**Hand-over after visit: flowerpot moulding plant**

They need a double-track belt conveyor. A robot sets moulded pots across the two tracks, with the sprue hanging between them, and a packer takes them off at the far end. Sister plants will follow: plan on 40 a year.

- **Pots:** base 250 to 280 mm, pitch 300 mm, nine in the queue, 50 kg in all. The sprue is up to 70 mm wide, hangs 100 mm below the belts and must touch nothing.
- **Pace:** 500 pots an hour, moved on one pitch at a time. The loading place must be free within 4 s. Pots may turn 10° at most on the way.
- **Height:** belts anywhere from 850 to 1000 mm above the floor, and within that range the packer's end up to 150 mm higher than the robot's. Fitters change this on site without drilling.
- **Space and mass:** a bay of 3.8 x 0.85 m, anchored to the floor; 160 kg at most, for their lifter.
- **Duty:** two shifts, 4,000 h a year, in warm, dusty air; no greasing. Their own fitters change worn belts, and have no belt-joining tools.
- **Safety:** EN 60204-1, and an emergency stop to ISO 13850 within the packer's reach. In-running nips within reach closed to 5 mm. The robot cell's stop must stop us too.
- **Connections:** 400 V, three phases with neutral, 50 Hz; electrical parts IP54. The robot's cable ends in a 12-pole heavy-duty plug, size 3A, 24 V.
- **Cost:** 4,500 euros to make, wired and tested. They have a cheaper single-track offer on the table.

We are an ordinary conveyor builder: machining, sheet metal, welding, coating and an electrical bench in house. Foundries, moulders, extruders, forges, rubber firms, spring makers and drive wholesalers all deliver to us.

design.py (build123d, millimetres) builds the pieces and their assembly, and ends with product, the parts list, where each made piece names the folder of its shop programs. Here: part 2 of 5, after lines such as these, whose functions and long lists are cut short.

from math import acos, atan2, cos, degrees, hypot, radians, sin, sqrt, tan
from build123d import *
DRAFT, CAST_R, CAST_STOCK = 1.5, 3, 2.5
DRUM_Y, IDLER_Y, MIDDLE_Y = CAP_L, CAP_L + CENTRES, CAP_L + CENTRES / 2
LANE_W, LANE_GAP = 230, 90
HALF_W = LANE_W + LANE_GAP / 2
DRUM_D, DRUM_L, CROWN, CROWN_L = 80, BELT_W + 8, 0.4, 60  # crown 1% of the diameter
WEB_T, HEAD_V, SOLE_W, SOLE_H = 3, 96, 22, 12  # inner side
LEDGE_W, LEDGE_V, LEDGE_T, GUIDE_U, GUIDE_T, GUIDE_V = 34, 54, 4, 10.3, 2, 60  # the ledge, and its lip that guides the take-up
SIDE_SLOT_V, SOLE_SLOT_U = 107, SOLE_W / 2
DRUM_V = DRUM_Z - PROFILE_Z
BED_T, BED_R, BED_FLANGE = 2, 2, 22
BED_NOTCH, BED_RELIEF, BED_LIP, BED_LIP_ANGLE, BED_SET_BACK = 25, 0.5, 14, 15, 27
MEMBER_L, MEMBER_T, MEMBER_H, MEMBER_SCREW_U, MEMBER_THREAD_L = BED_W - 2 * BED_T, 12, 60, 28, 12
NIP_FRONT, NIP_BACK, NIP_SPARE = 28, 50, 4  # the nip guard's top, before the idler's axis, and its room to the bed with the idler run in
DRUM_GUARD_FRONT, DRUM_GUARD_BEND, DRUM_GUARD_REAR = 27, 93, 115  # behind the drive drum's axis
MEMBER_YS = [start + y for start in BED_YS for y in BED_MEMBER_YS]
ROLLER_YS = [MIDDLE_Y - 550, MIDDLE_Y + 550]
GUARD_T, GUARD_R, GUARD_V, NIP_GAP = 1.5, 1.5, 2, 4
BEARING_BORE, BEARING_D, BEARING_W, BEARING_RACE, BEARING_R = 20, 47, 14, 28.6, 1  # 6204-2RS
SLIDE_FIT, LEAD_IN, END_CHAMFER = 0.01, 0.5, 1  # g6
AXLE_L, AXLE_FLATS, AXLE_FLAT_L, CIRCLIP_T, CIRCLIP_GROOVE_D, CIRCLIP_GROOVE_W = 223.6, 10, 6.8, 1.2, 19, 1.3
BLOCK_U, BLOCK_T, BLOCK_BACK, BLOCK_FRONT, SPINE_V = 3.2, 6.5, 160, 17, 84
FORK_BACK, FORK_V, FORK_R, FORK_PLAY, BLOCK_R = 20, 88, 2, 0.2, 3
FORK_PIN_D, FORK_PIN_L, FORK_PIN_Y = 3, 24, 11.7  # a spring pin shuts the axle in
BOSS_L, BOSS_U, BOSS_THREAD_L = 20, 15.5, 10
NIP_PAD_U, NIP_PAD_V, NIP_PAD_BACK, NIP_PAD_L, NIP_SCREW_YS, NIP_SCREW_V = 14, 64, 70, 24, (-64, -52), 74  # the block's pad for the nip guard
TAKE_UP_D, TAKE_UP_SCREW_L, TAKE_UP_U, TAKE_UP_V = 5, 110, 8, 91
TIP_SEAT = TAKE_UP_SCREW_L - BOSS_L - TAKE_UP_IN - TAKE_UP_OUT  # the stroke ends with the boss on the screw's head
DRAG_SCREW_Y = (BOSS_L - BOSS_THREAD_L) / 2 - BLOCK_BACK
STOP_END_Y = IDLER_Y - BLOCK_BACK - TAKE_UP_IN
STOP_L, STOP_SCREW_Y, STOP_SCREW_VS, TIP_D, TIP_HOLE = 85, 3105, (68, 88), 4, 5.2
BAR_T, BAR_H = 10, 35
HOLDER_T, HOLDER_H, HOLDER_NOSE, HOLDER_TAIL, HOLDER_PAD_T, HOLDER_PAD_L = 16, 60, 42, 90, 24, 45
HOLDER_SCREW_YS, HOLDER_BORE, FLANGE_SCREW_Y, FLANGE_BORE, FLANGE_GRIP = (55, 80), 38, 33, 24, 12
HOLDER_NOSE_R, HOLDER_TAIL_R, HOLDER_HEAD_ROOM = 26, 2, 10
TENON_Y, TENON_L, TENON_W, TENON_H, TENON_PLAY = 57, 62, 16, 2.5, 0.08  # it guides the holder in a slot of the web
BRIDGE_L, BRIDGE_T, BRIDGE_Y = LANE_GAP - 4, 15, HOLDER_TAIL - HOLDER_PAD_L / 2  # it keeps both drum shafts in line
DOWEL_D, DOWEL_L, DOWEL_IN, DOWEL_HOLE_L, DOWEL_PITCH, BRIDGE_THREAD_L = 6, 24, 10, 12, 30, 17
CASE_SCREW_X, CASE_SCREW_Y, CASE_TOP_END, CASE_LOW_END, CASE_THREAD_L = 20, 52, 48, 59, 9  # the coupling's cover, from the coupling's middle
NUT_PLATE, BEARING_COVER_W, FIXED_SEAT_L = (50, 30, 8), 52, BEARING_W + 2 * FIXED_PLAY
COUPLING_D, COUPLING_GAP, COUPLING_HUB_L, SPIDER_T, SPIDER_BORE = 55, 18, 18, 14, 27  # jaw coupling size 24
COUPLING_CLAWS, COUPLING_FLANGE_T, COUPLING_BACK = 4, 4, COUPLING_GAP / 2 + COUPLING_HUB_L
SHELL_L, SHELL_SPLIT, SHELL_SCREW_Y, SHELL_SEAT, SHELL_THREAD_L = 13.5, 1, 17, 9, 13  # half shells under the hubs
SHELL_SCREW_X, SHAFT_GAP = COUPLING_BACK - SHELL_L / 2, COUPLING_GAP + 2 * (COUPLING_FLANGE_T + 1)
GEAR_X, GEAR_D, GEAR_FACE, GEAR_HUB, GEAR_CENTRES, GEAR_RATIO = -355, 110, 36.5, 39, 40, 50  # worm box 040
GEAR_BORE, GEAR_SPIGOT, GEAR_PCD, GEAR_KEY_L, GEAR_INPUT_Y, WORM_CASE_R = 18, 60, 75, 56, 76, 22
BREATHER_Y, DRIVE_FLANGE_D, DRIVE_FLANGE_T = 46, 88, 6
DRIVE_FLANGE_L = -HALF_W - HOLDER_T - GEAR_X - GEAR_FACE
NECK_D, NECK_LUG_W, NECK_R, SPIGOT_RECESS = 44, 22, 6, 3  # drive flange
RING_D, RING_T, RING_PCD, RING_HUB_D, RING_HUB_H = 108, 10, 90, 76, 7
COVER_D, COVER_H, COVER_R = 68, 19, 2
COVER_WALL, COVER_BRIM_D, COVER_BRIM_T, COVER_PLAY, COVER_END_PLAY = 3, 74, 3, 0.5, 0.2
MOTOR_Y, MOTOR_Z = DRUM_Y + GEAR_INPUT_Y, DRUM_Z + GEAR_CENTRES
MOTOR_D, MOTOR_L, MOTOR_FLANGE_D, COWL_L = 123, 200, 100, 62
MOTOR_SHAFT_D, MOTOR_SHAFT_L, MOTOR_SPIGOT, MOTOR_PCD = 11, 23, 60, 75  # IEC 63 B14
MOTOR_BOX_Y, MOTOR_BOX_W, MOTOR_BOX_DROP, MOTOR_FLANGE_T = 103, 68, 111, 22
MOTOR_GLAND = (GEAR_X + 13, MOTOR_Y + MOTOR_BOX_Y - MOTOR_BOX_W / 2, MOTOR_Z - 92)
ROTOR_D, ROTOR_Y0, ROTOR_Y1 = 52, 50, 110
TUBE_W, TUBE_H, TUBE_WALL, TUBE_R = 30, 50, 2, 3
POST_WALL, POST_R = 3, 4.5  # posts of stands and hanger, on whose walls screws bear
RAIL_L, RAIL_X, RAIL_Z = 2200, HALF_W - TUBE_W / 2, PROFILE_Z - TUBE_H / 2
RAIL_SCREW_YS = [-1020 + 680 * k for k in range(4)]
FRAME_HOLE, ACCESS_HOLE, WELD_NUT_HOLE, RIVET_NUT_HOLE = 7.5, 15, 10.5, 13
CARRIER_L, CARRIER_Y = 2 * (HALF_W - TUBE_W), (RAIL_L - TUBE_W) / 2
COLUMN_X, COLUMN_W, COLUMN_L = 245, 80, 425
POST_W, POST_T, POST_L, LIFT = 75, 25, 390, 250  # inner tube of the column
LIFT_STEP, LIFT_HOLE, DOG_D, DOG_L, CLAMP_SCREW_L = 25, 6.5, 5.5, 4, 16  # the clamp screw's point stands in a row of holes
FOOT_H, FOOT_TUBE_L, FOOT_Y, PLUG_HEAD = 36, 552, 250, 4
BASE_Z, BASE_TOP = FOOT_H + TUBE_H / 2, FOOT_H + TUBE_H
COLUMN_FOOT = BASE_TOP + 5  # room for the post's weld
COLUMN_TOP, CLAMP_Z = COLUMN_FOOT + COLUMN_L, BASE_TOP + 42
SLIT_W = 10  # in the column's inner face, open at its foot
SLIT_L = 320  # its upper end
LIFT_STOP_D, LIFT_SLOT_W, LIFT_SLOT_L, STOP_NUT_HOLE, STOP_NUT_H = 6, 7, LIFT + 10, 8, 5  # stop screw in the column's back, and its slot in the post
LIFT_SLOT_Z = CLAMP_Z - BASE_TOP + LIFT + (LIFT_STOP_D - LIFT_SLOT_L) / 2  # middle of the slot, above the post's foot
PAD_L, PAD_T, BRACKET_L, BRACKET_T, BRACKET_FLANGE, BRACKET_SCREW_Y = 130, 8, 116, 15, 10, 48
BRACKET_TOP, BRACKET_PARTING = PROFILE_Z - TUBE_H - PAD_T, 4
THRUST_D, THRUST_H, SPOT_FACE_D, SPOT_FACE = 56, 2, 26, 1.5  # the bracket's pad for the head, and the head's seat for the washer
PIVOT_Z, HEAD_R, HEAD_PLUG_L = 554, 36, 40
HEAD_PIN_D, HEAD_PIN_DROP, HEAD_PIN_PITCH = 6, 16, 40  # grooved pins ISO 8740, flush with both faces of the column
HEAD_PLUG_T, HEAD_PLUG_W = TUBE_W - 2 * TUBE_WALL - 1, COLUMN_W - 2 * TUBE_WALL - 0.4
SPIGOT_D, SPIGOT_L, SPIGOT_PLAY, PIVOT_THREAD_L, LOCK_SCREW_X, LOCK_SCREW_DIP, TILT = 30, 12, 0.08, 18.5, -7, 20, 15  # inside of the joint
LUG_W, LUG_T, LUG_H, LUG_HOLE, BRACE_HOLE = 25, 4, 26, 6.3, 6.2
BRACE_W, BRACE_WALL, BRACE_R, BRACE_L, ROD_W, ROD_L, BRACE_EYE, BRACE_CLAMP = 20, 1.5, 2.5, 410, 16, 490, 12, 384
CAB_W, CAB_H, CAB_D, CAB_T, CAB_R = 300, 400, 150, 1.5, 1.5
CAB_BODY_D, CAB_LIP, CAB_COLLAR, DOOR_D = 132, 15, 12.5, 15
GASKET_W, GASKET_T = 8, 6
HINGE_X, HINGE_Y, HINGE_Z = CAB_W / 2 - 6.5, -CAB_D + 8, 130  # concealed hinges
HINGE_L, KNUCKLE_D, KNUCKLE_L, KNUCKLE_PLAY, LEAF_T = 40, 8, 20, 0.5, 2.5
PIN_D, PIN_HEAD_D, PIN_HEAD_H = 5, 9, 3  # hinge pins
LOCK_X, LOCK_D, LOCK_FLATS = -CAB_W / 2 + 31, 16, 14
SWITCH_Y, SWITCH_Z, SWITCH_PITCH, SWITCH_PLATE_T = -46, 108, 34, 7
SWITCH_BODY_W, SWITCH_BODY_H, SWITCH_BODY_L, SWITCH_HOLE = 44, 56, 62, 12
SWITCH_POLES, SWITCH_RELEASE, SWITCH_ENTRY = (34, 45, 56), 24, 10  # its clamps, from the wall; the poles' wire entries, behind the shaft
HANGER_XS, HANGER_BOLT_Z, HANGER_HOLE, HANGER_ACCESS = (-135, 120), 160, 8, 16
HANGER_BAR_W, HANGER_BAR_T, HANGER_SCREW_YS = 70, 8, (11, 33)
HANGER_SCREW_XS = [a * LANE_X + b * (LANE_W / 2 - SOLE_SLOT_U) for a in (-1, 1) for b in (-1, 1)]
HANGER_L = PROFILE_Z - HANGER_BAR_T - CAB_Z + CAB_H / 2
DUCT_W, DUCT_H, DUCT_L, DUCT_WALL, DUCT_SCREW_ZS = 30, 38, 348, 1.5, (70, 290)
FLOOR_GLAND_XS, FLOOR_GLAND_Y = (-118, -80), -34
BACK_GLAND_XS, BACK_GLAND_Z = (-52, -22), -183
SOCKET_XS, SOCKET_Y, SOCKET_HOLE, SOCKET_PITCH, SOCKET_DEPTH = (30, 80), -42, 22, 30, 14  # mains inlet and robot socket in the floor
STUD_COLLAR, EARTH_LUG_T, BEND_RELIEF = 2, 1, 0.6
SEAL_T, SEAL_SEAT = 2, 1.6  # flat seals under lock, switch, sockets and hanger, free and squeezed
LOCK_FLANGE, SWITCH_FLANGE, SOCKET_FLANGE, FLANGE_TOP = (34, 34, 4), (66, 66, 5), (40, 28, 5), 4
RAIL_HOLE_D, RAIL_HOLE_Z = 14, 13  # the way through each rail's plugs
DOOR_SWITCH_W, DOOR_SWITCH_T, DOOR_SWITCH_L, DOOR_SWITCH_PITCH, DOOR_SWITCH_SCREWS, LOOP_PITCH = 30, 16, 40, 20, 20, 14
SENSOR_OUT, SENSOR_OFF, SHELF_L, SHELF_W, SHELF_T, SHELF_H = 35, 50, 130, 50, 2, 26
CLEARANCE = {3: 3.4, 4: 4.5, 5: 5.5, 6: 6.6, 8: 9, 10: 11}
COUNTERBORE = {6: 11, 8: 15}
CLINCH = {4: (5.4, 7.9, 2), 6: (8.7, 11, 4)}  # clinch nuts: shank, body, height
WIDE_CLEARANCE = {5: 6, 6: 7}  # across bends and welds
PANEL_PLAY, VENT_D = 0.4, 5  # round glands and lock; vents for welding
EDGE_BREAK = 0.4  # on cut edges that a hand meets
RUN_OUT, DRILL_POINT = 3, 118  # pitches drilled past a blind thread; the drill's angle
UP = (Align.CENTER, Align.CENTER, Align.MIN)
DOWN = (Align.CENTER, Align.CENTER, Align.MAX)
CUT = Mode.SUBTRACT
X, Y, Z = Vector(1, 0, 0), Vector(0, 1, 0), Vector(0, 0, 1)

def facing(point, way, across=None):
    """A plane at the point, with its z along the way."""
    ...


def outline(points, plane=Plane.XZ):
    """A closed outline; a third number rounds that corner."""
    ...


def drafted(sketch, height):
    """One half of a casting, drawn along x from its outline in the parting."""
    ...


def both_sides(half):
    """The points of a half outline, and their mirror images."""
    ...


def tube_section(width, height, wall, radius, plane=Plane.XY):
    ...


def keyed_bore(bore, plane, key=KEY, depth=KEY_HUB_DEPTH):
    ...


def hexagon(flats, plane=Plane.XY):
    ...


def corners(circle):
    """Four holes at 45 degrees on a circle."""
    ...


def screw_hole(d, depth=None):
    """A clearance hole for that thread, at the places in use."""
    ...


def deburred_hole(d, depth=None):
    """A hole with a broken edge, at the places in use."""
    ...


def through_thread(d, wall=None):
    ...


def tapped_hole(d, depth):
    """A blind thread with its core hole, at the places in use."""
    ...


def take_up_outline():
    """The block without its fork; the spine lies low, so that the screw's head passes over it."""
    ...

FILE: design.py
def make_take_up_block():
    """x = u; y and z count from the idler's axis. The belt's pull holds it down on the ledge's end, and its boss up under the profile's head."""
    fork, floor = (AXLE_FLATS + FORK_PLAY) / 2, -BEARING_BORE / 2
    with BuildPart() as part:
        extrude(take_up_outline(), BLOCK_T)
        with Locations((BLOCK_U, -BLOCK_BACK, SPINE_V - DRUM_V)):
            Box(BOSS_U - BLOCK_U, BOSS_L, HEAD_V - 0.2 - SPINE_V, align=Align.MIN)
        with Locations((BLOCK_U, -NIP_PAD_BACK, NIP_PAD_V - DRUM_V)):
            Box(NIP_PAD_U - BLOCK_U, NIP_PAD_L, SPINE_V - NIP_PAD_V, align=Align.MIN)
        with Locations(*[facing((NIP_PAD_U, y, NIP_SCREW_V - DRUM_V), X) for y in NIP_SCREW_YS]):
            through_thread(4)
        extrude(outline([(BLOCK_FRONT, -fork), (floor, -fork, FORK_R), (floor, fork, FORK_R), (BLOCK_FRONT, fork)], Plane.YZ), BOSS_U, mode=CUT)
        with Locations(facing((TAKE_UP_U, -BLOCK_BACK, TAKE_UP_V - DRUM_V), -Y)):
            through_thread(TAKE_UP_D, BOSS_L)
            screw_hole(TAKE_UP_D, BOSS_L - BOSS_THREAD_L)
        with Locations(facing((BOSS_U, DRAG_SCREW_Y, TAKE_UP_V - DRUM_V), X)):
            through_thread(4, BOSS_U - TAKE_UP_U)
        with Locations((BLOCK_U + BLOCK_T / 2, FORK_PIN_Y)):
            Hole(FORK_PIN_D / 2)
    return part.part


def make_far_take_up_block():
    with BuildPart() as part:
        mirror(make_take_up_block(), Plane.YZ)
    return part.part


def make_nip_guard():
    """A tray that rides on both take-up blocks, and fills the wedge where the belt runs onto the idler; y and z count from the idler's axis."""
    side, top, low, bend = LANE_W / 2 - NIP_PAD_U, DRUM_D / 2 - NIP_GAP, NIP_PAD_V - DRUM_V, BED_R + BED_T
    knee, heel = top - bend, bend + BED_RELIEF - NIP_BACK
    with BuildPart() as part:
        extrude(outline(both_sides([(side, top, bend), (side, low), (side - BED_T, low), (side - BED_T, top - BED_T, BED_R)])), NIP_PAD_BACK)
        with BuildSketch(Plane.YZ) as cheek:  # the cheeks follow the idler down to the pads
            add(outline([(-NIP_FRONT, top), (heel, top), (heel, knee), (-NIP_BACK, knee - bend), (-NIP_BACK, top - BED_FLANGE, bend),
                         (-NIP_PAD_BACK, SPINE_V - DRUM_V, bend), (-NIP_PAD_BACK, low, bend), (-NIP_FRONT, low)], Plane.XY))
            Circle(hypot(NIP_FRONT, knee), mode=CUT)
            fillet(cheek.vertices().sort_by_distance((-NIP_FRONT, low, 0))[0], BED_R)
        extrude(amount=side, both=True, mode=Mode.INTERSECT)
        extrude(outline([(heel, top), (-NIP_BACK, top, bend), (-NIP_BACK, top - BED_FLANGE), (BED_T - NIP_BACK, top - BED_FLANGE),
                         (BED_T - NIP_BACK, top - BED_T, BED_R), (heel, top - BED_T)], Plane.YZ), side - bend - BED_RELIEF, both=True)  # the flange stiffens the top
        with Locations(*[facing((0, y, NIP_SCREW_V - DRUM_V), X) for y in NIP_SCREW_YS]):
            screw_hole(4)
    return part.part


def make_drum_guard():
    """It closes the wedge where the lower run meets the drive drum, and hangs on the first cross member's ledge screws; y and z count from the drum's axis."""
    seat, ledge, low = MEMBER_YS[0] - DRUM_Y, LEDGE_V - LEDGE_T - DRUM_V, NIP_GAP - DRUM_D / 2
    with BuildPart() as part:
        extrude(outline([(DRUM_GUARD_FRONT, low), (DRUM_GUARD_BEND, ledge - BED_T), (DRUM_GUARD_REAR, ledge - BED_T), (DRUM_GUARD_REAR, ledge),
                         (DRUM_GUARD_BEND, ledge), (DRUM_GUARD_FRONT, low + BED_T)], Plane.YZ), DRUM_L / 2, both=True)
        with Locations(*[(s * (LANE_W / 2 - MEMBER_SCREW_U), seat) for s in (-1, 1)]):
            screw_hole(5)
    return part.part


def make_stop_bar():
    """y = 0 is the end that takes the screw's tip; it lies on the lip of the profile's ledge."""
    with BuildPart() as part:
        Box(BAR_T, STOP_L, BAR_H, align=(Align.CENTER, Align.MAX, Align.MIN))
        slope = 1 / tan(radians(DRILL_POINT / 2))  # the screw's tip bears in the drill's cone
        revolve(outline([(0, 0), (TIP_HOLE / 2, 0), (TIP_HOLE / 2, (TIP_HOLE - TIP_D) / 2 * slope - TIP_SEAT), (0, -TIP_D / 2 * slope - TIP_SEAT)],
                        Plane.XY.offset(TAKE_UP_V - GUIDE_V)), Axis((0, 0, TAKE_UP_V - GUIDE_V), Y), mode=CUT)
        with Locations(*[facing((0, STOP_SCREW_Y - STOP_END_Y, v - GUIDE_V), X) for v in STOP_SCREW_VS]):
            through_thread(6)
    return part.part


# ---------------------------------------------------------------- Drive
def holder_body():
    """z = 0 lies on the profile, and the tail points along x; the tenon takes the gearmotor's torque, and the screws' grip the belt's pull."""
    side = HOLDER_H / 2
    with BuildPart() as part:
        extrude(outline([(-HOLDER_NOSE, -side, HOLDER_NOSE_R), (HOLDER_TAIL, -side, HOLDER_TAIL_R), (HOLDER_TAIL, side, HOLDER_TAIL_R),
                         (-HOLDER_NOSE, side, HOLDER_NOSE_R)], Plane.XY), HOLDER_PAD_T)
        with Locations((HOLDER_TAIL - HOLDER_PAD_L, 0, HOLDER_T)):
            Box(HOLDER_NOSE + HOLDER_TAIL, HOLDER_H, HOLDER_PAD_T, align=(Align.MAX, Align.CENTER, Align.MIN), mode=CUT)
        with Locations(facing((0, 0, 0), -Z)):
            CounterBoreHole(HOLDER_BORE / 2, BEARING_D / 2, FIXED_SEAT_L)  # housing seat 6204, H7
            CounterSinkHole(HOLDER_BORE / 2, BEARING_D / 2 + LEAD_IN, counter_sink_angle=90)
        with BuildSketch(), Locations((TENON_Y, 0)):
            SlotOverall(TENON_L, TENON_W - TENON_PLAY)
        extrude(amount=-TENON_H)
        chamfer(part.edges().group_by(Axis.Z)[0], LEAD_IN / 2)
        with Locations(*[(y, 0, HOLDER_PAD_T) for y in HOLDER_SCREW_YS]):
            CounterBoreHole(CLEARANCE[8] / 2, COUNTERBORE[8] / 2, HOLDER_HEAD_ROOM)
    return part.part


def make_bearing_holder():
    """It takes the drive flange or the bearing cover."""
    with BuildPart() as part:
        add(holder_body())
        with GridLocations(2 * FLANGE_SCREW_Y, 0, 2, 1):
            through_thread(6)
    return part.part


def make_inner_bearing_holder():
    """It lies in the gap, and is bored through, so that its bearing floats; the bridge lies on its side at -y."""
    with BuildPart() as part:
        add(holder_body())
        Hole(BEARING_D / 2)
        with Locations(facing((BRIDGE_Y, -HOLDER_H / 2, HOLDER_PAD_T / 2), -Y)):
            tapped_hole(8, BRIDGE_THREAD_L)
            with GridLocations(DOWEL_PITCH, 0, 2, 1):
                Hole(DOWEL_D / 2, DOWEL_HOLE_L)
    return part.part


def make_far_inner_bearing_holder():
    with BuildPart() as part:
        mirror(make_inner_bearing_holder(), Plane.XZ)
    return part.part


def make_holder_bridge():
    """It spans the gap behind the coupling; z = 0 lies under both inner holders."""
    with BuildPart() as part:
        Box(BRIDGE_L, HOLDER_PAD_L, BRIDGE_T, align=DOWN)
        with GridLocations(LANE_GAP - HOLDER_PAD_T, 0, 2, 1):
            screw_hole(8)
            with GridLocations(0, DOWEL_PITCH, 1, 2):
                Hole(DOWEL_D / 2)
        with Locations(facing((0, CASE_SCREW_Y - BRIDGE_Y, -BRIDGE_T), -Z)), GridLocations(2 * CASE_SCREW_X, 0, 2, 1):  # for the coupling's cover
            tapped_hole(4, CASE_THREAD_L)
    return part.part


def make_nut_plate():
    with BuildPart() as part:
        with Locations((sum(HOLDER_SCREW_YS) / 2, 0, 0)):
            Box(*NUT_PLATE, align=UP)
        with Locations(*[(y, 0, 0) for y in HOLDER_SCREW_YS]):
            through_thread(8)
    return part.part


def make_bearing_cover():
    with BuildPart() as part:
        with BuildSketch():
            SlotOverall(2 * HOLDER_NOSE, BEARING_COVER_W)
            with GridLocations(2 * FLANGE_SCREW_Y, 0, 2, 1):
                Circle(CLEARANCE[6] / 2, mode=CUT)
        extrude(amount=SHELF_T)
    return part.part


def make_drive_flange():
    """z = 0 lies on the bearing holder; the far face takes the worm box 040."""
    with BuildPart() as part:
        with BuildSketch() as neck:
            Circle(NECK_D / 2)
            SlotOverall(2 * HOLDER_NOSE, NECK_LUG_W)
            fillet([v for v in neck.vertices() if abs(v.X) < NECK_D / 2], NECK_R)
        extrude(amount=DRIVE_FLANGE_L)
        Cylinder(HOLDER_BORE / 2 - 0.02, HOLDER_T - BEARING_W - 0.5, align=DOWN)
        chamfer(part.edges().sort_by(Axis.Z)[0], 0.3)
        with Locations((0, 0, DRIVE_FLANGE_L)):
            Cylinder(DRIVE_FLANGE_D / 2, DRIVE_FLANGE_T, align=DOWN)
            CounterBoreHole(FLANGE_BORE / 2, GEAR_SPIGOT / 2, SPIGOT_RECESS)
            chamfer(part.edges().group_by(Axis.Z)[-1], LEAD_IN)
            with Locations(*corners(GEAR_PCD)):
                Hole(CLEARANCE[6] / 2)
            with GridLocations(2 * FLANGE_SCREW_Y, 0, 2, 1):
                CounterBoreHole(CLEARANCE[6] / 2, COUNTERBORE[6] / 2, DRIVE_FLANGE_L - FLANGE_GRIP)
    return part.part


def make_cover_ring():
    with BuildPart() as part:
        top, bore, recess, floor = RING_T + RING_HUB_H, (COVER_D + COVER_PLAY) / 2, (COVER_BRIM_D + COVER_PLAY) / 2, COVER_BRIM_T + COVER_END_PLAY
        revolve(outline([(recess, LEAD_IN), (recess + LEAD_IN, 0), (RING_D / 2 - LEAD_IN, 0), (RING_D / 2, LEAD_IN),
                         (RING_D / 2, RING_T - END_CHAMFER), (RING_D / 2 - END_CHAMFER, RING_T), (RING_HUB_D / 2, RING_T),
                         (RING_HUB_D / 2, top - END_CHAMFER), (RING_HUB_D / 2 - END_CHAMFER, top), (bore + LEAD_IN, top),
                         (bore, top - LEAD_IN), (bore, floor), (recess, floor)]), Axis.Z)
        with Locations(*corners(RING_PCD)):
            screw_hole(5)
    return part.part


def make_shaft_cover():
    """The ring holds its brim on the gearbox, so that it comes off only with a tool."""
    top, inside = RING_T + RING_HUB_H + COVER_H, COVER_D / 2 - COVER_WALL
    with BuildPart() as part:
        revolve(outline([(inside, 0), (COVER_BRIM_D / 2, 0), (COVER_BRIM_D / 2, COVER_BRIM_T), (COVER_D / 2, COVER_BRIM_T), (COVER_D / 2, top, COVER_R),
                         (0, top), (0, top - COVER_WALL), (inside, top - COVER_WALL)]), Axis.Z)
    return part.part


def claws(count, plane):
    """Sectors round the coupling's axis."""
    reach, half = COUPLING_D / 2 + 2, 45 / COUPLING_CLAWS
    with BuildSketch(plane) as sketch:
        with PolarLocations(0, count, start_angle=90 / COUPLING_CLAWS):
            Polygon((0, 0), *[(reach * cos(radians(a)), reach * sin(radians(a))) for a in (-half, half)], align=None)
        Circle(COUPLING_D / 2, mode=Mode.INTERSECT)
        Circle(SPIDER_BORE / 2 + 4, mode=CUT)
    return sketch.sketch


def make_coupling_hub():
    """z = 0 is the middle of the coupling. Behind its flange only the upper half stands, so that it lifts off the shaft."""
    face = Plane.XY.offset(COUPLING_GAP / 2)
    with BuildPart() as part:
        with Locations(face):
            Cylinder(COUPLING_D / 2, COUPLING_HUB_L, align=UP)
        extrude(claws(COUPLING_CLAWS, face), -(COUPLING_GAP + SPIDER_T) / 2)
        extrude(keyed_bore(BEARING_BORE, face), COUPLING_HUB_L, mode=CUT)
        with Locations((0, SHELL_SPLIT / 2, COUPLING_GAP / 2 + COUPLING_FLANGE_T)):
            Box(COUPLING_D, COUPLING_D, COUPLING_HUB_L, align=(Align.CENTER, Align.MAX, Align.MIN), mode=CUT)
        with Locations(*[facing((s * SHELL_SCREW_Y, SHELL_SPLIT / 2, SHELL_SCREW_X), -Y) for s in (-1, 1)]):
            Hole(3, SHELL_THREAD_L)
    return part.part


def make_coupling_shell():
    """The hub's lower half, in the hub's coordinates."""
    with BuildPart() as part:
        with BuildSketch(Plane.XY.offset(COUPLING_BACK)):
            Circle(COUPLING_D / 2)
            Circle(BEARING_BORE / 2, mode=CUT)
            with Locations((0, -SHELL_SPLIT / 2)):
                Rectangle(COUPLING_D, COUPLING_D, align=(Align.CENTER, Align.MIN), mode=CUT)
        extrude(amount=-SHELL_L)
        with Locations(*[facing((s * SHELL_SCREW_Y, -SHELL_SEAT, SHELL_SCREW_X), -Y) for s in (-1, 1)]):
            screw_hole(6)
            Cylinder(COUNTERBORE[6] / 2, COUPLING_D / 2, align=UP, mode=CUT)
    return part.part


def make_coupling_spider():
    with BuildPart() as part:
        Cylinder(COUPLING_D / 2 - 0.2, SPIDER_T)
        Hole(SPIDER_BORE / 2)
        extrude(claws(2 * COUPLING_CLAWS, Plane.XY), SPIDER_T, both=True, mode=CUT)
        with PolarLocations(COUPLING_D / 2 - 5, COUPLING_CLAWS):  # pips keep it between the hubs
            Cylinder(1.5, COUPLING_GAP)
    return part.part


def make_coupling_back():
    """An angle that stands behind the coupling, with its foot under the bridge; y and z count from the coupling's axis."""
    rear, under = HOLDER_TAIL - HOLDER_PAD_L - GUARD_R, -HOLDER_H / 2 - BRIDGE_T
    with BuildPart() as part:
        extrude(outline([(rear - GUARD_T, HOLDER_H / 2), (rear - GUARD_T, under - GUARD_T, GUARD_R + GUARD_T), (CASE_LOW_END, under - GUARD_T),
                         (CASE_LOW_END, under), (rear, under, GUARD_R), (rear, HOLDER_H / 2)], Plane.YZ), LANE_GAP / 2 - HOLDER_T - 1, both=True)
        with Locations((0, CASE_SCREW_Y)), GridLocations(2 * CASE_SCREW_X, 0, 2, 1):
            screw_hole(4)
    return part.part


def make_coupling_cover():
    """It slides over coupling and inner holders from the drive end; y and z count from the coupling's axis."""
    front, top, low, bend = -HOLDER_NOSE - 1, HOLDER_H / 2 + 0.5, -HOLDER_H / 2 - BRIDGE_T - GUARD_T, GUARD_R + GUARD_T
    with BuildPart() as part:
        extrude(outline([(CASE_LOW_END, low), (front, low, GUARD_R), (front, top, GUARD_R), (CASE_TOP_END, top), (CASE_TOP_END, top + GUARD_T),
                         (front - GUARD_T, top + GUARD_T, bend), (front - GUARD_T, low - GUARD_T, bend), (CASE_LOW_END, low - GUARD_T)], Plane.YZ), BRIDGE_L / 2, both=True)
        with Locations((0, CASE_SCREW_Y)), GridLocations(2 * CASE_SCREW_X, 0, 2, 1):
            screw_hole(4)
    return part.part


def make_gearbox():
    """The origin is the middle of the hollow shaft, which lies along x; the motor is at +y."""
    worm, worm_axis, back = Plane.XY.offset(GEAR_CENTRES), Axis((0, 0, GEAR_CENTRES), Y), GEAR_INPUT_Y - 10
    with BuildPart() as part:
        revolve(outline(both_sides([(GEAR_HUB, 0), (GEAR_HUB, GEAR_SPIGOT / 2 - 0.02), (GEAR_FACE, GEAR_SPIGOT / 2 - 0.02), (GEAR_FACE, GEAR_D / 2, 1)]), Plane.XY), Axis.X)
        revolve(outline([(0, -47), (WORM_CASE_R, -47, 2), (WORM_CASE_R, 54), (28, 59), (28, back, 3), (MOTOR_FLANGE_D / 2, back, 1.5),
                         (MOTOR_FLANGE_D / 2, GEAR_INPUT_Y), (0, GEAR_INPUT_Y)], worm), worm_axis)
        with Locations((0, BREATHER_Y, GEAR_CENTRES)):
            Cylinder(6.5, WORM_CASE_R + 1, align=UP)
        with Locations(facing((20, -GEAR_D / 2 + 2, 0), -Y)):  # oil level plug
            Cylinder(7, 4, align=UP)
        extrude(hexagon(5, facing((20, -GEAR_D / 2 - 2, 0), -Y)), -3, mode=CUT)
        extrude(hexagon(13, facing((0, 0, 2 - GEAR_D / 2), -Z)), 8)  # drain plug
        revolve(outline(both_sides([(GEAR_HUB, 0), (GEAR_HUB, 15.03), (14.1, 15.03), (14.1, 48)]), Plane.XY), Axis.X, mode=CUT)
        revolve(outline([(0, -40), (8.53, -40), (8.53, -28), (16.03, -28), (16.03, 43.1), (12.53, 43.1), (12.53, GEAR_INPUT_Y - 3),
                         (MOTOR_SPIGOT / 2, GEAR_INPUT_Y - 3), (MOTOR_SPIGOT / 2, GEAR_INPUT_Y), (0, GEAR_INPUT_Y)], worm), worm_axis, mode=CUT)
        with Locations(*[facing((GEAR_FACE, y, z), X) for y, z in corners(GEAR_PCD)]):
            Cylinder(3, 12, align=DOWN, mode=CUT)
        with Locations(*[facing((-GEAR_FACE, y, z), -X) for y, z in corners(RING_PCD)]):
            Cylinder(2.5, 12, align=DOWN, mode=CUT)
        with Locations(*[facing((x, GEAR_INPUT_Y, GEAR_CENTRES + z), Y) for x, z in corners(MOTOR_PCD)]):
            Hole(2.75, 10)
    return part.part


def make_breather():
    with BuildPart() as part:
        revolve(outline([(0, 0), (4, 0), (4, 8), (6, 8), (6, 16, 3), (0, 16)]), Axis.Z)
        extrude(hexagon(11), 4)
    return part.part


def make_worm_wheel():
    with BuildPart() as part:  # on its hollow shaft, drawn to the pitch circle
        revolve(outline(both_sides([(GEAR_HUB, 0), (GEAR_HUB, 15), (14, 15), (14, 20), (9, 20), (9, 31.25)]), Plane.XY), Axis.X)
        extrude(keyed_bore(GEAR_BORE, Plane.YZ), GEAR_HUB, both=True, mode=CUT)
    return part.part


def make_worm():
    with BuildPart() as part:  # drawn to the pitch circle
        end = GEAR_INPUT_Y - 3.5
        revolve(outline([(0, -39.9), (8.5, -39.9), (8.5, 32), (16, 32), (16, 43), (12.5, 43), (12.5, end), (0, end)], Plane.XY), Axis.Y)
        extrude(keyed_bore(MOTOR_SHAFT_D, Plane.XZ.offset(-end), 4, 1.8), MOTOR_SHAFT_L, mode=CUT)
    return part.part


def make_motor():
    """Along +y from the flange's face, with the terminal box below."""
    cowl, rim, core, shield = MOTOR_L - COWL_L, MOTOR_D / 2, 49, 30
    with BuildPart() as part:
        revolve(outline([(0, -2.5), (MOTOR_SPIGOT / 2 - 0.02, -2.5), (MOTOR_SPIGOT / 2 - 0.02, 0), (MOTOR_FLANGE_D / 2, 0), (MOTOR_FLANGE_D / 2, MOTOR_FLANGE_T, 2),
                         (44, MOTOR_FLANGE_T), (44, shield - 6), (core, shield - 4), (core, cowl), (rim, cowl), (rim, MOTOR_L, 16), (0, MOTOR_L)], Plane.XY), Axis.Y)
        with BuildSketch(Plane.XZ.offset(-shield - 6)):  # cooling fins
            with PolarLocations(core - 1, 23, start_angle=-42, angular_range=276):
                Polygon((0, -1.8), (rim - core - 1, -1), (rim - core - 1, 1), (0, 1.8), align=None)
        extrude(amount=shield + 6 - cowl)
        for x, z in corners(107):  # tie bolts in their lugs
            with Locations(facing((x, shield, z), Y)):
                Cylinder(6, cowl - shield, align=UP)
            extrude(hexagon(7, facing((x, shield, z), -Y)), 3)
        with Locations(*[facing((x, cowl + 8, z), (x, 0, z), Y) for x, z in corners(MOTOR_D)]):  # screws of the fan cowl
            Cylinder(3.5, 5)
            with Locations((0, 0, 2.5)):
                Box(7, 1, 2, mode=CUT)
        with Locations(facing((1.5 - rim, 88, -12), -X)):  # pad with the rating plate
            Box(72, 42, 20, align=DOWN)
            Box(66, 36, 0.8, align=UP)
            with GridLocations(58, 0, 2, 1):  # its rivets
                Cylinder(2, 1.5, align=UP)
        with BuildSketch(facing((0, MOTOR_BOX_Y, -30), -Z)):
            RectangleRounded(MOTOR_BOX_W + 6, MOTOR_BOX_W + 6, 6)
        extrude(amount=38)
        with BuildSketch(facing((0, MOTOR_BOX_Y, -68), -Z)):  # rim of the lid
            RectangleRounded(MOTOR_BOX_W + 10, MOTOR_BOX_W + 10, 7)
        extrude(amount=10)
        with BuildSketch(facing((0, MOTOR_BOX_Y, -MOTOR_BOX_DROP), Z)):
            RectangleRounded(MOTOR_BOX_W, MOTOR_BOX_W, 8)
        extrude(amount=40)
        fillet(part.edges().group_by(Axis.Z)[0], 4)
        with Locations(facing((0, MOTOR_BOX_Y, -68), -Z)), GridLocations(MOTOR_BOX_W + 2, MOTOR_BOX_W + 2, 2, 2):  # lugs and screws of the lid
            Cylinder(5.5, 10, align=UP)
            Cylinder(3.5, 13, align=UP)
            with Locations((0, 0, 13)):
                Box(7, 1, 2, mode=CUT)
        with Locations(facing(Vector(MOTOR_GLAND) - Vector(GEAR_X, MOTOR_Y, MOTOR_Z), -Y)):
            Cylinder(8, 30, align=DOWN, mode=CUT)
        with BuildSketch(Plane.XZ.offset(-MOTOR_L)):  # air inlet
            with Locations(*[(10 * i, 10 * k) for i in range(-4, 5) for k in range(-4, 5) if 1 < hypot(i, k) < 4]):
                Rectangle(7, 7)
        extrude(amount=3, mode=CUT)
        with Locations(*[facing((x, 0, z), -Y) for x, z in corners(MOTOR_PCD)]):
            Hole(2.5, 12)
        revolve(outline([(0, -2.5), (6.03, -2.5), (6.03, ROTOR_Y0 - 0.1), (ROTOR_D / 2 + 0.3, ROTOR_Y0 - 0.1), (ROTOR_D / 2 + 0.3, ROTOR_Y1 + 0.1),
                         (6.03, ROTOR_Y1 + 0.1), (6.03, MOTOR_L - 19), (0, MOTOR_L - 19)], Plane.XY), Axis.Y, mode=CUT)
    return part.part


def make_motor_shaft():
    with BuildPart() as part:  # with its rotor and key
        inner = MOTOR_L - 20
        revolve(outline([(0, -MOTOR_SHAFT_L), (MOTOR_SHAFT_D / 2, -MOTOR_SHAFT_L), (MOTOR_SHAFT_D / 2, 0), (6, 0), (6, ROTOR_Y0),
                         (ROTOR_D / 2, ROTOR_Y0), (ROTOR_D / 2, ROTOR_Y1), (6, ROTOR_Y1), (6, inner), (0, inner)], Plane.XY), Axis.Y)
        with Locations((0, -MOTOR_SHAFT_L / 2 - 1, 5)):
            Box(4, 16, 4)
    return part.part


# ---------------------------------------------------------------- Carrier frame and stands
def frame_tube(length, screws):
    """Tube 50 x 30 along y; each screw passes the lower wall and bears on the upper one."""
    with BuildPart() as part:
        extrude(tube_section(TUBE_W, TUBE_H, TUBE_WALL, TUBE_R, Plane.XZ), length / 2, both=True)
        with Locations(*[facing((x, y, -TUBE_H / 2), -Z) for x, y in screws]):
            deburred_hole(ACCESS_HOLE, TUBE_WALL)
            Hole(FRAME_HOLE / 2)
    return part.part


def make_rail():
    slot = SOLE_SLOT_U - TUBE_W / 2
    with BuildPart() as part:
        add(frame_tube(RAIL_L, [(slot, y) for y in RAIL_SCREW_YS]))
        with Locations(*[facing((slot, y - MIDDLE_Y, -TUBE_H / 2), -Z) for y in ROLLER_YS]):  # the roller blocks' screws pass both walls
            deburred_hole(ACCESS_HOLE, TUBE_H)
    return part.part


def make_cross_carrier():
    return frame_tube(CARRIER_L, [(0, s * (LANE_GAP / 2 + SOLE_SLOT_U)) for s in (-1, 1)])


def make_head_pad():
    with BuildPart() as part:
        Box(TUBE_W, PAD_L, PAD_T, align=UP)
        with Locations(((TUBE_W - BRACKET_T) / 2, 0)), GridLocations(0, 2 * BRACKET_SCREW_Y, 1, 2):
            through_thread(6)
    return part.part


def head_bracket_casting():
    """The origin lies on the pivot, in the outer face; flange, pad and spigot point to +x, and carry stock."""
    top, side, parting = BRACKET_TOP - PIVOT_Z + CAST_STOCK, BRACKET_L / 2, Plane.YZ.offset(BRACKET_PARTING)
    under, web, pad = top - BRACKET_FLANGE - 2 * CAST_STOCK, BRACKET_T - THRUST_H, BRACKET_T + CAST_STOCK
    plate = outline(both_sides([(side, top), (side, under - 2 * CAST_R), (HEAD_R, -HEAD_R, HEAD_R)]), parting)
    with BuildPart() as part:
        add(drafted(plate, -BRACKET_PARTING))
        fillet(part.faces().sort_by(Axis.X)[0].edges().sort_by(Axis.Z)[:-1], CAST_R)
        add(drafted(plate, web - BRACKET_PARTING))
        add(drafted(outline(both_sides([(side, top), (side, under)]), parting), TUBE_W - BRACKET_PARTING))
        fillet(part.edges().sort_by_distance((web, 0, under))[0], CAST_R)
        for d, foot, height in ((THRUST_D, web, pad - web), (SPIGOT_D + 2 * CAST_STOCK, pad, SPIGOT_L)):
            with Locations(Plane.YZ.offset(foot)):
                Cone(d / 2, d / 2 - height * tan(radians(DRAFT)), height, align=UP)
            fillet(part.edges().filter_by(GeomType.CIRCLE).sort_by_distance((foot, d / 2, 0))[0], CAST_R)
    return part.part


def make_head_bracket():
    top = BRACKET_TOP - PIVOT_Z
    with BuildPart() as part:
        add(head_bracket_casting())
        split(bisect_by=Plane.XY.offset(top), keep=Keep.BOTTOM)
        with BuildSketch(Plane.YZ.offset(BRACKET_T)):  # pad, spigot and the flange's underside
            with Locations((0, top - BRACKET_FLANGE)):
                Rectangle(2 * BRACKET_L, top + HEAD_R, align=(Align.CENTER, Align.MAX))
            Circle((SPIGOT_D - SPIGOT_PLAY) / 2, mode=CUT)
        extrude(amount=TUBE_W, mode=CUT)
        with Locations(Plane.YZ.offset(BRACKET_T + SPIGOT_L)):
            Cylinder(SPIGOT_D, 2 * CAST_STOCK, align=UP, mode=CUT)
            chamfer(part.edges().filter_by(GeomType.CIRCLE).sort_by(Axis.X)[-1], LEAD_IN)
            tapped_hole(10, PIVOT_THREAD_L)
        with Locations(*[(TUBE_W - BRACKET_T / 2, s * BRACKET_SCREW_Y, top) for s in (-1, 1)]):
            screw_hole(6, BRACKET_FLANGE)
    return part.part


LOCK_SCREW_WAYS = [Vector(0, s * cos(radians(LOCK_SCREW_DIP)), -sin(radians(LOCK_SCREW_DIP))) for s in (-1, 1)]
LOCK_SCREW_WAY = LOCK_SCREW_WAYS[0]


def column_head_casting():
    """The round head on its foot, parted in the middle; the plug and the face at -x carry stock."""
    seat, side = COLUMN_TOP - PIVOT_Z, COLUMN_W / 2
    with BuildSketch(Plane.YZ) as head:
        Circle(HEAD_R)
        add(outline(both_sides([(side, seat - HEAD_PLUG_L - CAST_STOCK), (side, seat + 4), (side / 2, seat + 4 + side / 2)]), Plane.XY))
        fillet([v for v in head.vertices() if seat + 5 < v.Y < -1], 9)
        fillet([v for v in head.vertices() if abs(v.X) > side - 1], 5)
    with BuildPart() as part:
        add(drafted(head.sketch, TUBE_W / 2))
        fillet(part.faces().sort_by(Axis.X)[-1].edges(), CAST_R)
        add(drafted(head.sketch, -TUBE_W / 2 - CAST_STOCK))
    return part.part


def make_column_head():
    """The origin lies on the pivot, in the column's middle; the bore opens to -x."""
    seat = COLUMN_TOP - PIVOT_Z
    with BuildPart() as part:
        add(column_head_casting())
        split(bisect_by=Plane.YZ.offset(-TUBE_W / 2))
        split(bisect_by=Plane.XY.offset(seat - HEAD_PLUG_L))
        with BuildSketch(Plane.XY.offset(seat)):  # plug in the column
            Rectangle(2 * TUBE_W, 2 * COLUMN_W)
            RectangleRounded(HEAD_PLUG_T, HEAD_PLUG_W, 2, mode=CUT)
        extrude(amount=-HEAD_PLUG_L, mode=CUT)
        chamfer(part.edges().group_by(Axis.Z)[0], END_CHAMFER)
        with Locations(facing((TUBE_W / 2, 0, 0), X)):
            Hole(SPOT_FACE_D / 2, SPOT_FACE)
        with Locations(facing((-TUBE_W / 2, 0, 0), -X)):
            CounterBoreHole(CLEARANCE[10] / 2, SPIGOT_D / 2, SPIGOT_L + 0.5)
            CounterSinkHole(CLEARANCE[10] / 2, SPIGOT_D / 2 + LEAD_IN, counter_sink_angle=90)
        for way in LOCK_SCREW_WAYS:  # holes on both sides, so that it serves left and right
            with Locations(facing(X * LOCK_SCREW_X, way)):
                Cylinder(3, COLUMN_W, align=UP, mode=CUT)
        with Locations(facing((-TUBE_W / 2, 0, seat - HEAD_PIN_DROP), -X)), GridLocations(HEAD_PIN_PITCH, 0, 2, 1):
            Hole(HEAD_PIN_D / 2)
    return part.part

def make_column():
    """The slit in its inner face runs out at the foot; the tube springs there, and keeps the clamp screw pressed on the post."""
    with BuildPart() as part:
        extrude(tube_section(TUBE_W, COLUMN_W, TUBE_WALL, TUBE_R), COLUMN_L)
        with BuildSketch(facing((TUBE_W / 2, 0, 0), X, Z)):
            SlotOverall(2 * SLIT_L, SLIT_W)
        extrude(amount=-TUBE_WALL, mode=CUT)
        skin = [f for f in part.faces() if abs(f.center().X) > TUBE_W / 2 - TUBE_WALL / 2 or abs(f.center().Y) > COLUMN_W / 2 - TUBE_WALL / 2]
        chamfer([e for f in skin for e in f.edges() if sum(e in g.edges() for g in skin) == 1], EDGE_BREAK)
        with Locations(facing((0, -COLUMN_W / 2, CLAMP_Z - COLUMN_FOOT), -Y)):
            Hole(WELD_NUT_HOLE / 2, TUBE_WALL)
        with Locations(facing((0, COLUMN_W / 2, CLAMP_Z - COLUMN_FOOT), Y)):
            Hole(STOP_NUT_HOLE / 2, TUBE_WALL)
        with Locations(facing((-TUBE_W / 2, 0, COLUMN_L - HEAD_PIN_DROP), -X)), GridLocations(HEAD_PIN_PITCH, 0, 2, 1):
            Hole(HEAD_PIN_D / 2)
    return part.part


def make_far_column():
    with BuildPart() as part:
        mirror(make_column(), Plane.YZ)
    return part.part


def make_post():
    """The upper end of the slot in its back meets the column's stop screw at full height."""
    with BuildPart() as part:
        extrude(tube_section(POST_T, POST_W, POST_WALL, POST_R), POST_L)
        with Locations(*[facing((0, -POST_W / 2, CLAMP_Z - BASE_TOP + lift), -Y) for lift in range(0, LIFT + 1, LIFT_STEP)]):
            Hole(LIFT_HOLE / 2, POST_WALL)
        with BuildSketch(facing((0, POST_W / 2, LIFT_SLOT_Z), Y, Z)):
            SlotOverall(LIFT_SLOT_L, LIFT_SLOT_W)
        extrude(amount=-POST_WALL, mode=CUT)
    return part.part


def make_foot_tube():
    with BuildPart() as part:
        extrude(tube_section(TUBE_W, TUBE_H, TUBE_WALL, TUBE_R, Plane.XZ), FOOT_TUBE_L / 2, both=True)
        with Locations(*[facing((0, s * FOOT_Y, -TUBE_H / 2), -Z) for s in (-1, 1)]):
            Hole(RIVET_NUT_HOLE / 2, TUBE_WALL)
    return part.part


def make_cross_tube():
    with BuildPart() as part:
        extrude(tube_section(TUBE_W, TUBE_W, TUBE_WALL, TUBE_R, Plane.YZ), COLUMN_X - TUBE_W / 2, both=True)
        with Locations(facing((0, 0, -TUBE_W / 2), -Z)):  # vent for welding
            Hole(VENT_D / 2, TUBE_WALL)
    return part.part


def make_tube_plug(height=TUBE_H, wall=TUBE_WALL, radius=TUBE_R):
    with BuildPart() as part:
        with BuildSketch():
            RectangleRounded(TUBE_W, height, radius)
        extrude(amount=PLUG_HEAD)
        fillet(part.edges().group_by(Axis.Z)[-1], 2)
        extrude(tube_section(TUBE_W - 2 * wall, height - 2 * wall, 2, 3), -12)  # its ribs, as the tube presses them flat
    return part.part


def make_rail_plug():
    """It keeps the cable off the rail's sawn edge."""
    with BuildPart() as part:
        add(make_tube_plug())
        with Locations((0, RAIL_HOLE_Z, PLUG_HEAD)):
            CounterSinkHole(RAIL_HOLE_D / 2, RAIL_HOLE_D / 2 + END_CHAMFER, PLUG_HEAD, 90)
    return part.part


def make_rivet_nut():
    with BuildPart() as part:  # without the bulge that setting raises
        revolve(outline([(5, -1.5), (8.5, -1.5), (8.5, 0), (RIVET_NUT_HOLE / 2, 0), (RIVET_NUT_HOLE / 2, 17), (5, 17)]), Axis.Z)
    return part.part


def make_levelling_foot():
    with BuildPart() as part:
        revolve(outline([(0, 0), (22.5, 0), (22.5, 6, 2), (9, 14), (5, 14), (5, 72), (0, 72)]), Axis.Z)
        extrude(hexagon(13, Plane.XY.offset(14)), 6)
    return part.part


def make_anchor_foot():
    """The lug for a floor anchor points along x."""
    with BuildPart() as part:
        revolve(outline([(0, 0), (28, 0), (28, 4, 1), (9, 11), (5, 14), (5, 72), (0, 72)]), Axis.Z)
        extrude(hexagon(13, Plane.XY.offset(14)), 6)
        extrude(outline([(6, -27), (68, -12, 13), (68, 12, 13), (6, 27)], Plane.XY), 3)
        with Locations((54, 0, 0)):
            Hole(5.5)
    return part.part


def make_brace_lug():
    """The origin is its eye; the welded edge lies at -x."""
    with BuildPart() as part:
        with BuildSketch():
            Circle(LUG_W / 2)
            Rectangle(LUG_H, LUG_W, align=(Align.MAX, Align.CENTER))
            Circle(LUG_HOLE / 2, mode=CUT)
        extrude(amount=LUG_T)
    return part.part


def brace_bar(width, length):
    """Square tube along z, with its eye along y at the origin."""
    with BuildPart() as part:
        extrude(tube_section(width, width, BRACE_WALL, BRACE_R, Plane.XY.offset(-BRACE_EYE)), length)
        with Locations(Plane.XZ):
            Hole(BRACE_HOLE / 2)
    return part.part


def make_brace_tube():
    with BuildPart() as part:
        add(brace_bar(BRACE_W, BRACE_L))
        with Locations(facing((BRACE_W / 2, 0, BRACE_CLAMP), X)):
            Hole(WELD_NUT_HOLE / 2, BRACE_WALL)
    return part.part


def make_brace_rod():
    return brace_bar(ROD_W, ROD_L)


# ---------------------------------------------------------------- Cabinet
def make_hanger_bar():
    """It ties all four profiles together near the coupling, and carries cabinet and sensor cables; y = 0 is its front edge."""
    with BuildPart() as part:
        Box(2 * HALF_W, HANGER_BAR_W, HANGER_BAR_T, align=(Align.CENTER, Align.MIN, Align.MAX))
        chamfer(part.edges().filter_by(Plane.XY), EDGE_BREAK)
        with Locations(*[(x, y, 0) for x in HANGER_SCREW_XS for y in HANGER_SCREW_YS]):
            Hole(WIDE_CLEARANCE[6] / 2)
    return part.part


def make_hanger_post():
    """Each cabinet screw passes the rear wall and bears on the front one."""
    with BuildPart() as part:
        extrude(tube_section(TUBE_W, TUBE_W, POST_WALL, POST_R), HANGER_L)
        with Locations(*[facing((0, TUBE_W / 2, CAB_H / 2 + s * HANGER_BOLT_Z), Y) for s in (-1, 1)]):
            CounterBoreHole(HANGER_HOLE / 2, HANGER_ACCESS / 2, POST_WALL)
        with Locations(*[facing((-TUBE_W / 2, 0, z), -X) for z in DUCT_SCREW_ZS]):
            through_thread(3, POST_WALL)
    return part.part


def make_cabinet_shell():
    """The enclosure's body; its opening has a lip and a collar for the gasket."""
    side, front, bend, forward = CAB_W / 2, -CAB_BODY_D, CAB_R + CAB_T, (Align.CENTER, Align.MAX, Align.CENTER)
    with BuildPart() as part:
        extrude(outline(both_sides([(side, 0, bend), (side, front, bend)]), Plane.XY), CAB_H / 2, both=True)
        fillet(part.edges().filter_by(Plane.XY), CAB_R)
        with Locations((0, front, 0)):
            Box(CAB_W - 2 * CAB_LIP, CAB_COLLAR, CAB_H - 2 * CAB_LIP, align=forward)
        extrude(outline(both_sides([(side - CAB_T, -CAB_T, CAB_R), (side - CAB_T, front + CAB_T, CAB_R)]), Plane.XY), CAB_H / 2 - CAB_T, both=True, mode=CUT)
        with Locations((0, front + CAB_T, 0)):
            Box(CAB_W - 2 * (CAB_LIP + CAB_T), CAB_COLLAR + CAB_T, CAB_H - 2 * (CAB_LIP + CAB_T), align=forward, mode=CUT)
        with Locations(*[facing((x, 0, s * HANGER_BOLT_Z), Y) for x in HANGER_XS for s in (-1, 1)]):
            Hole(CLINCH[6][0] / 2, CAB_T)
        with Locations(*[facing((x, 0, BACK_GLAND_Z), Y) for x in BACK_GLAND_XS]):
            Hole((12 + PANEL_PLAY) / 2, CAB_T)  # gland M12
        with Locations(facing((-side, SWITCH_Y, SWITCH_Z), -X)):
            Hole(SWITCH_HOLE / 2, CAB_T)
            with GridLocations(SWITCH_PITCH, 0, 2, 1):
                screw_hole(4, CAB_T)
        with Locations(*[facing((x, FLOOR_GLAND_Y, -CAB_H / 2), -Z) for x in FLOOR_GLAND_XS]):
            Hole((16 + PANEL_PLAY) / 2, CAB_T)  # gland M16
        with Locations(*[facing((x, SOCKET_Y, -CAB_H / 2), -Z) for x in SOCKET_XS]):
            Box(SOCKET_HOLE, SOCKET_HOLE, 2 * CAB_T, mode=CUT)
            with GridLocations(0, SOCKET_PITCH, 1, 2):
                screw_hole(3, CAB_T)
    return part.part


def make_cabinet_door():
    """y = 0 is its outer face."""
    bend = CAB_R + CAB_T
    with BuildPart() as part:
        for plane, side, reach, ear in ((Plane.XY, CAB_W / 2, CAB_H / 2, 0), (facing((0, 0, 0), -X, Z), CAB_H / 2, CAB_W / 2, CAB_T + BEND_RELIEF)):
            extrude(outline(both_sides([(side, 0, bend), (side, DOOR_D), (side - CAB_T, DOOR_D), (side - CAB_T, CAB_T, CAB_R)]), plane), reach - bend, both=True)
            for s in (-1, 1):  # the flanges close the corners
                extrude(outline([(s * side, bend), (s * side, DOOR_D), (s * (side - CAB_T), DOOR_D), (s * (side - CAB_T), bend)], plane), reach - ear, both=True)
        with BuildSketch(facing((LOCK_X, 0, 0), Y)):
            Circle((LOCK_D + PANEL_PLAY) / 2)
            Rectangle(LOCK_FLATS + 0.3, 2 * LOCK_D, mode=Mode.INTERSECT)
        extrude(amount=CAB_T, mode=CUT)
    return part.part


def make_door_gasket():
    width, height = CAB_W - 2 * CAB_LIP - CAB_T, CAB_H - 2 * CAB_LIP - CAB_T
    with BuildPart() as part:
        with BuildSketch():
            RectangleRounded(width + GASKET_W, height + GASKET_W, 4)
            RectangleRounded(width - GASKET_W, height - GASKET_W, 2, mode=CUT)
        extrude(amount=GASKET_T)
    return part.part


def make_hinge_pin_leaf():
    """Its two knuckles hold the pin, above and below the door's leaf, so that the door can't be lifted."""
    with BuildPart() as part:
        Cylinder(KNUCKLE_D / 2, HINGE_L)
        Box(HINGE_X - CAB_W / 2 + CAB_LIP, LEAF_T, HINGE_L, align=(Align.MAX, Align.MIN, Align.CENTER))
        Cylinder(KNUCKLE_D / 2 + KNUCKLE_PLAY, KNUCKLE_L + KNUCKLE_PLAY, mode=CUT)
        Hole(PIN_D / 2)
    return part.part


def make_hinge_door_leaf():
    """It stands on the lower knuckle."""
    with BuildPart() as part:
        with Locations((0, 0, -KNUCKLE_PLAY / 2)):
            Cylinder(KNUCKLE_D / 2, KNUCKLE_L)
            Box(3, HINGE_Y + CAB_D - CAB_T, KNUCKLE_L, align=(Align.CENTER, Align.MAX, Align.CENTER))
        Hole(PIN_D / 2 + 0.05)
    return part.part


CAM_DEPTH = CAB_D - CAB_BODY_D + CAB_T
ON_SEAL = Plane.XY.offset(SEAL_SEAT)


def make_lock_body():
    """z = 0 lies on the door's face, z points out."""
    with BuildPart() as part:
        with BuildSketch(ON_SEAL):
            RectangleRounded(*LOCK_FLANGE)
        extrude(amount=FLANGE_TOP - SEAL_SEAT)
        with BuildSketch(ON_SEAL):
            Circle(LOCK_D / 2)
            Rectangle(LOCK_FLATS, 2 * LOCK_D, mode=Mode.INTERSECT)
        extrude(amount=0.1 - CAM_DEPTH - SEAL_SEAT)
        with Locations((0, 0, FLANGE_TOP)):
            CounterBoreHole(4.53, 6.5, FLANGE_TOP + 6)
    return part.part


def make_lock_seal():
    with BuildPart() as part:
        with BuildSketch(ON_SEAL):
            RectangleRounded(*LOCK_FLANGE)
            Circle(LOCK_D / 2, mode=CUT)
        extrude(amount=-SEAL_T)
    return part.part


def make_lock_insert():
    with BuildPart() as part:
        revolve(outline([(0, -CAM_DEPTH), (4.5, -CAM_DEPTH), (4.5, -6), (6.3, -6), (6.3, -4), (2.5, -4), (2.5, 2), (0, 2)]), Axis.Z)
        with Locations((0, 0, -4)):
            Box(2, 11, 5, align=UP)
        with Locations(facing((0, 0, -CAM_DEPTH - 2.8), -Z)):
            Box(6, 6, 2.8, align=DOWN)
            Hole(2, 10)
    return part.part


def make_lock_cam():
    with BuildPart() as part:
        extrude(outline([(-23, -8, 4), (8, -8, 6), (8, 8, 6), (-23, 8, 4)], Plane.XY), -3)
        Box(6, 6, 6, mode=CUT)
        for s in (-1, 1):  # ramps draw the door onto its gasket
            extrude(outline([(2 * s, 0), (8 * s, 0), (8 * s, -2)], Plane.YZ.offset(-9)), -14, mode=CUT)
    return part.part


def make_main_switch():
    """It is worked from the side: release and poles stand in a row along the shaft, and all clamp screws face -x."""
    front, end = -SWITCH_BODY_W / 2, SWITCH_BODY_H / 2
    with BuildPart() as part:
        Box(48, 48, 20, align=UP)
        Box(SWITCH_BODY_W, SWITCH_BODY_H, SWITCH_BODY_L, align=UP)
        Cylinder(4.03, 20, align=UP, mode=CUT)
        with GridLocations(SWITCH_PITCH, 0, 2, 1):
            Hole(2, 12)
        with Locations(*[facing((front + 6, s * (end - 6), z), -X) for z in SWITCH_POLES for s in (-1, 1)],
                       *[facing((front + 6, s * (end - inset), SWITCH_RELEASE), -X) for inset in (6, 14) for s in (-1, 1)]):  # clamp screws in finger-safe wells
            Cylinder(3, 6, align=UP, mode=CUT)
            Box(5, 1, 2, mode=CUT)
        with Locations(*[(SWITCH_ENTRY, s * end, z) for z in SWITCH_POLES for s in (-1, 1)],
                       *[(a * LOOP_PITCH / 2, s * end, SWITCH_RELEASE) for a in (-1, 1) for s in (-1, 1)]):  # wire entries
            Box(3, 2, 3, mode=CUT)
    return part.part


def make_switch_plate():
    with BuildPart() as part:
        with BuildSketch(ON_SEAL):
            RectangleRounded(*SWITCH_FLANGE)
        extrude(amount=SWITCH_PLATE_T - SEAL_SEAT)
        Hole(4.03)
        with Locations((0, 0, SWITCH_PLATE_T)), GridLocations(SWITCH_PITCH, 0, 2, 1):
            CounterBoreHole(2.25, 4.2, 3)
    return part.part


def make_switch_seal():
    """It closes round the shaft and both screws."""
    with BuildPart() as part:
        with BuildSketch(ON_SEAL):
            RectangleRounded(*SWITCH_FLANGE)
            Circle(3.85, mode=CUT)
            with GridLocations(SWITCH_PITCH, 0, 2, 1):
                Circle(1.9, mode=CUT)
        extrude(amount=-SEAL_T)
    return part.part


def make_switch_handle():
    with BuildPart() as part:
        revolve(outline([(0, -26), (4, -26), (4, 0), (27, 0), (26, 12, 2), (0, 12)]), Axis.Z)
        with BuildSketch(Plane.XY.offset(12)):
            SlotOverall(42, 13)
        extrude(amount=13)
        fillet(part.edges().group_by(Axis.Z)[-1], 3)
        with Locations(facing((9, 0, 17), Y)):  # eye for a padlock
            Hole(3)
    return part.part
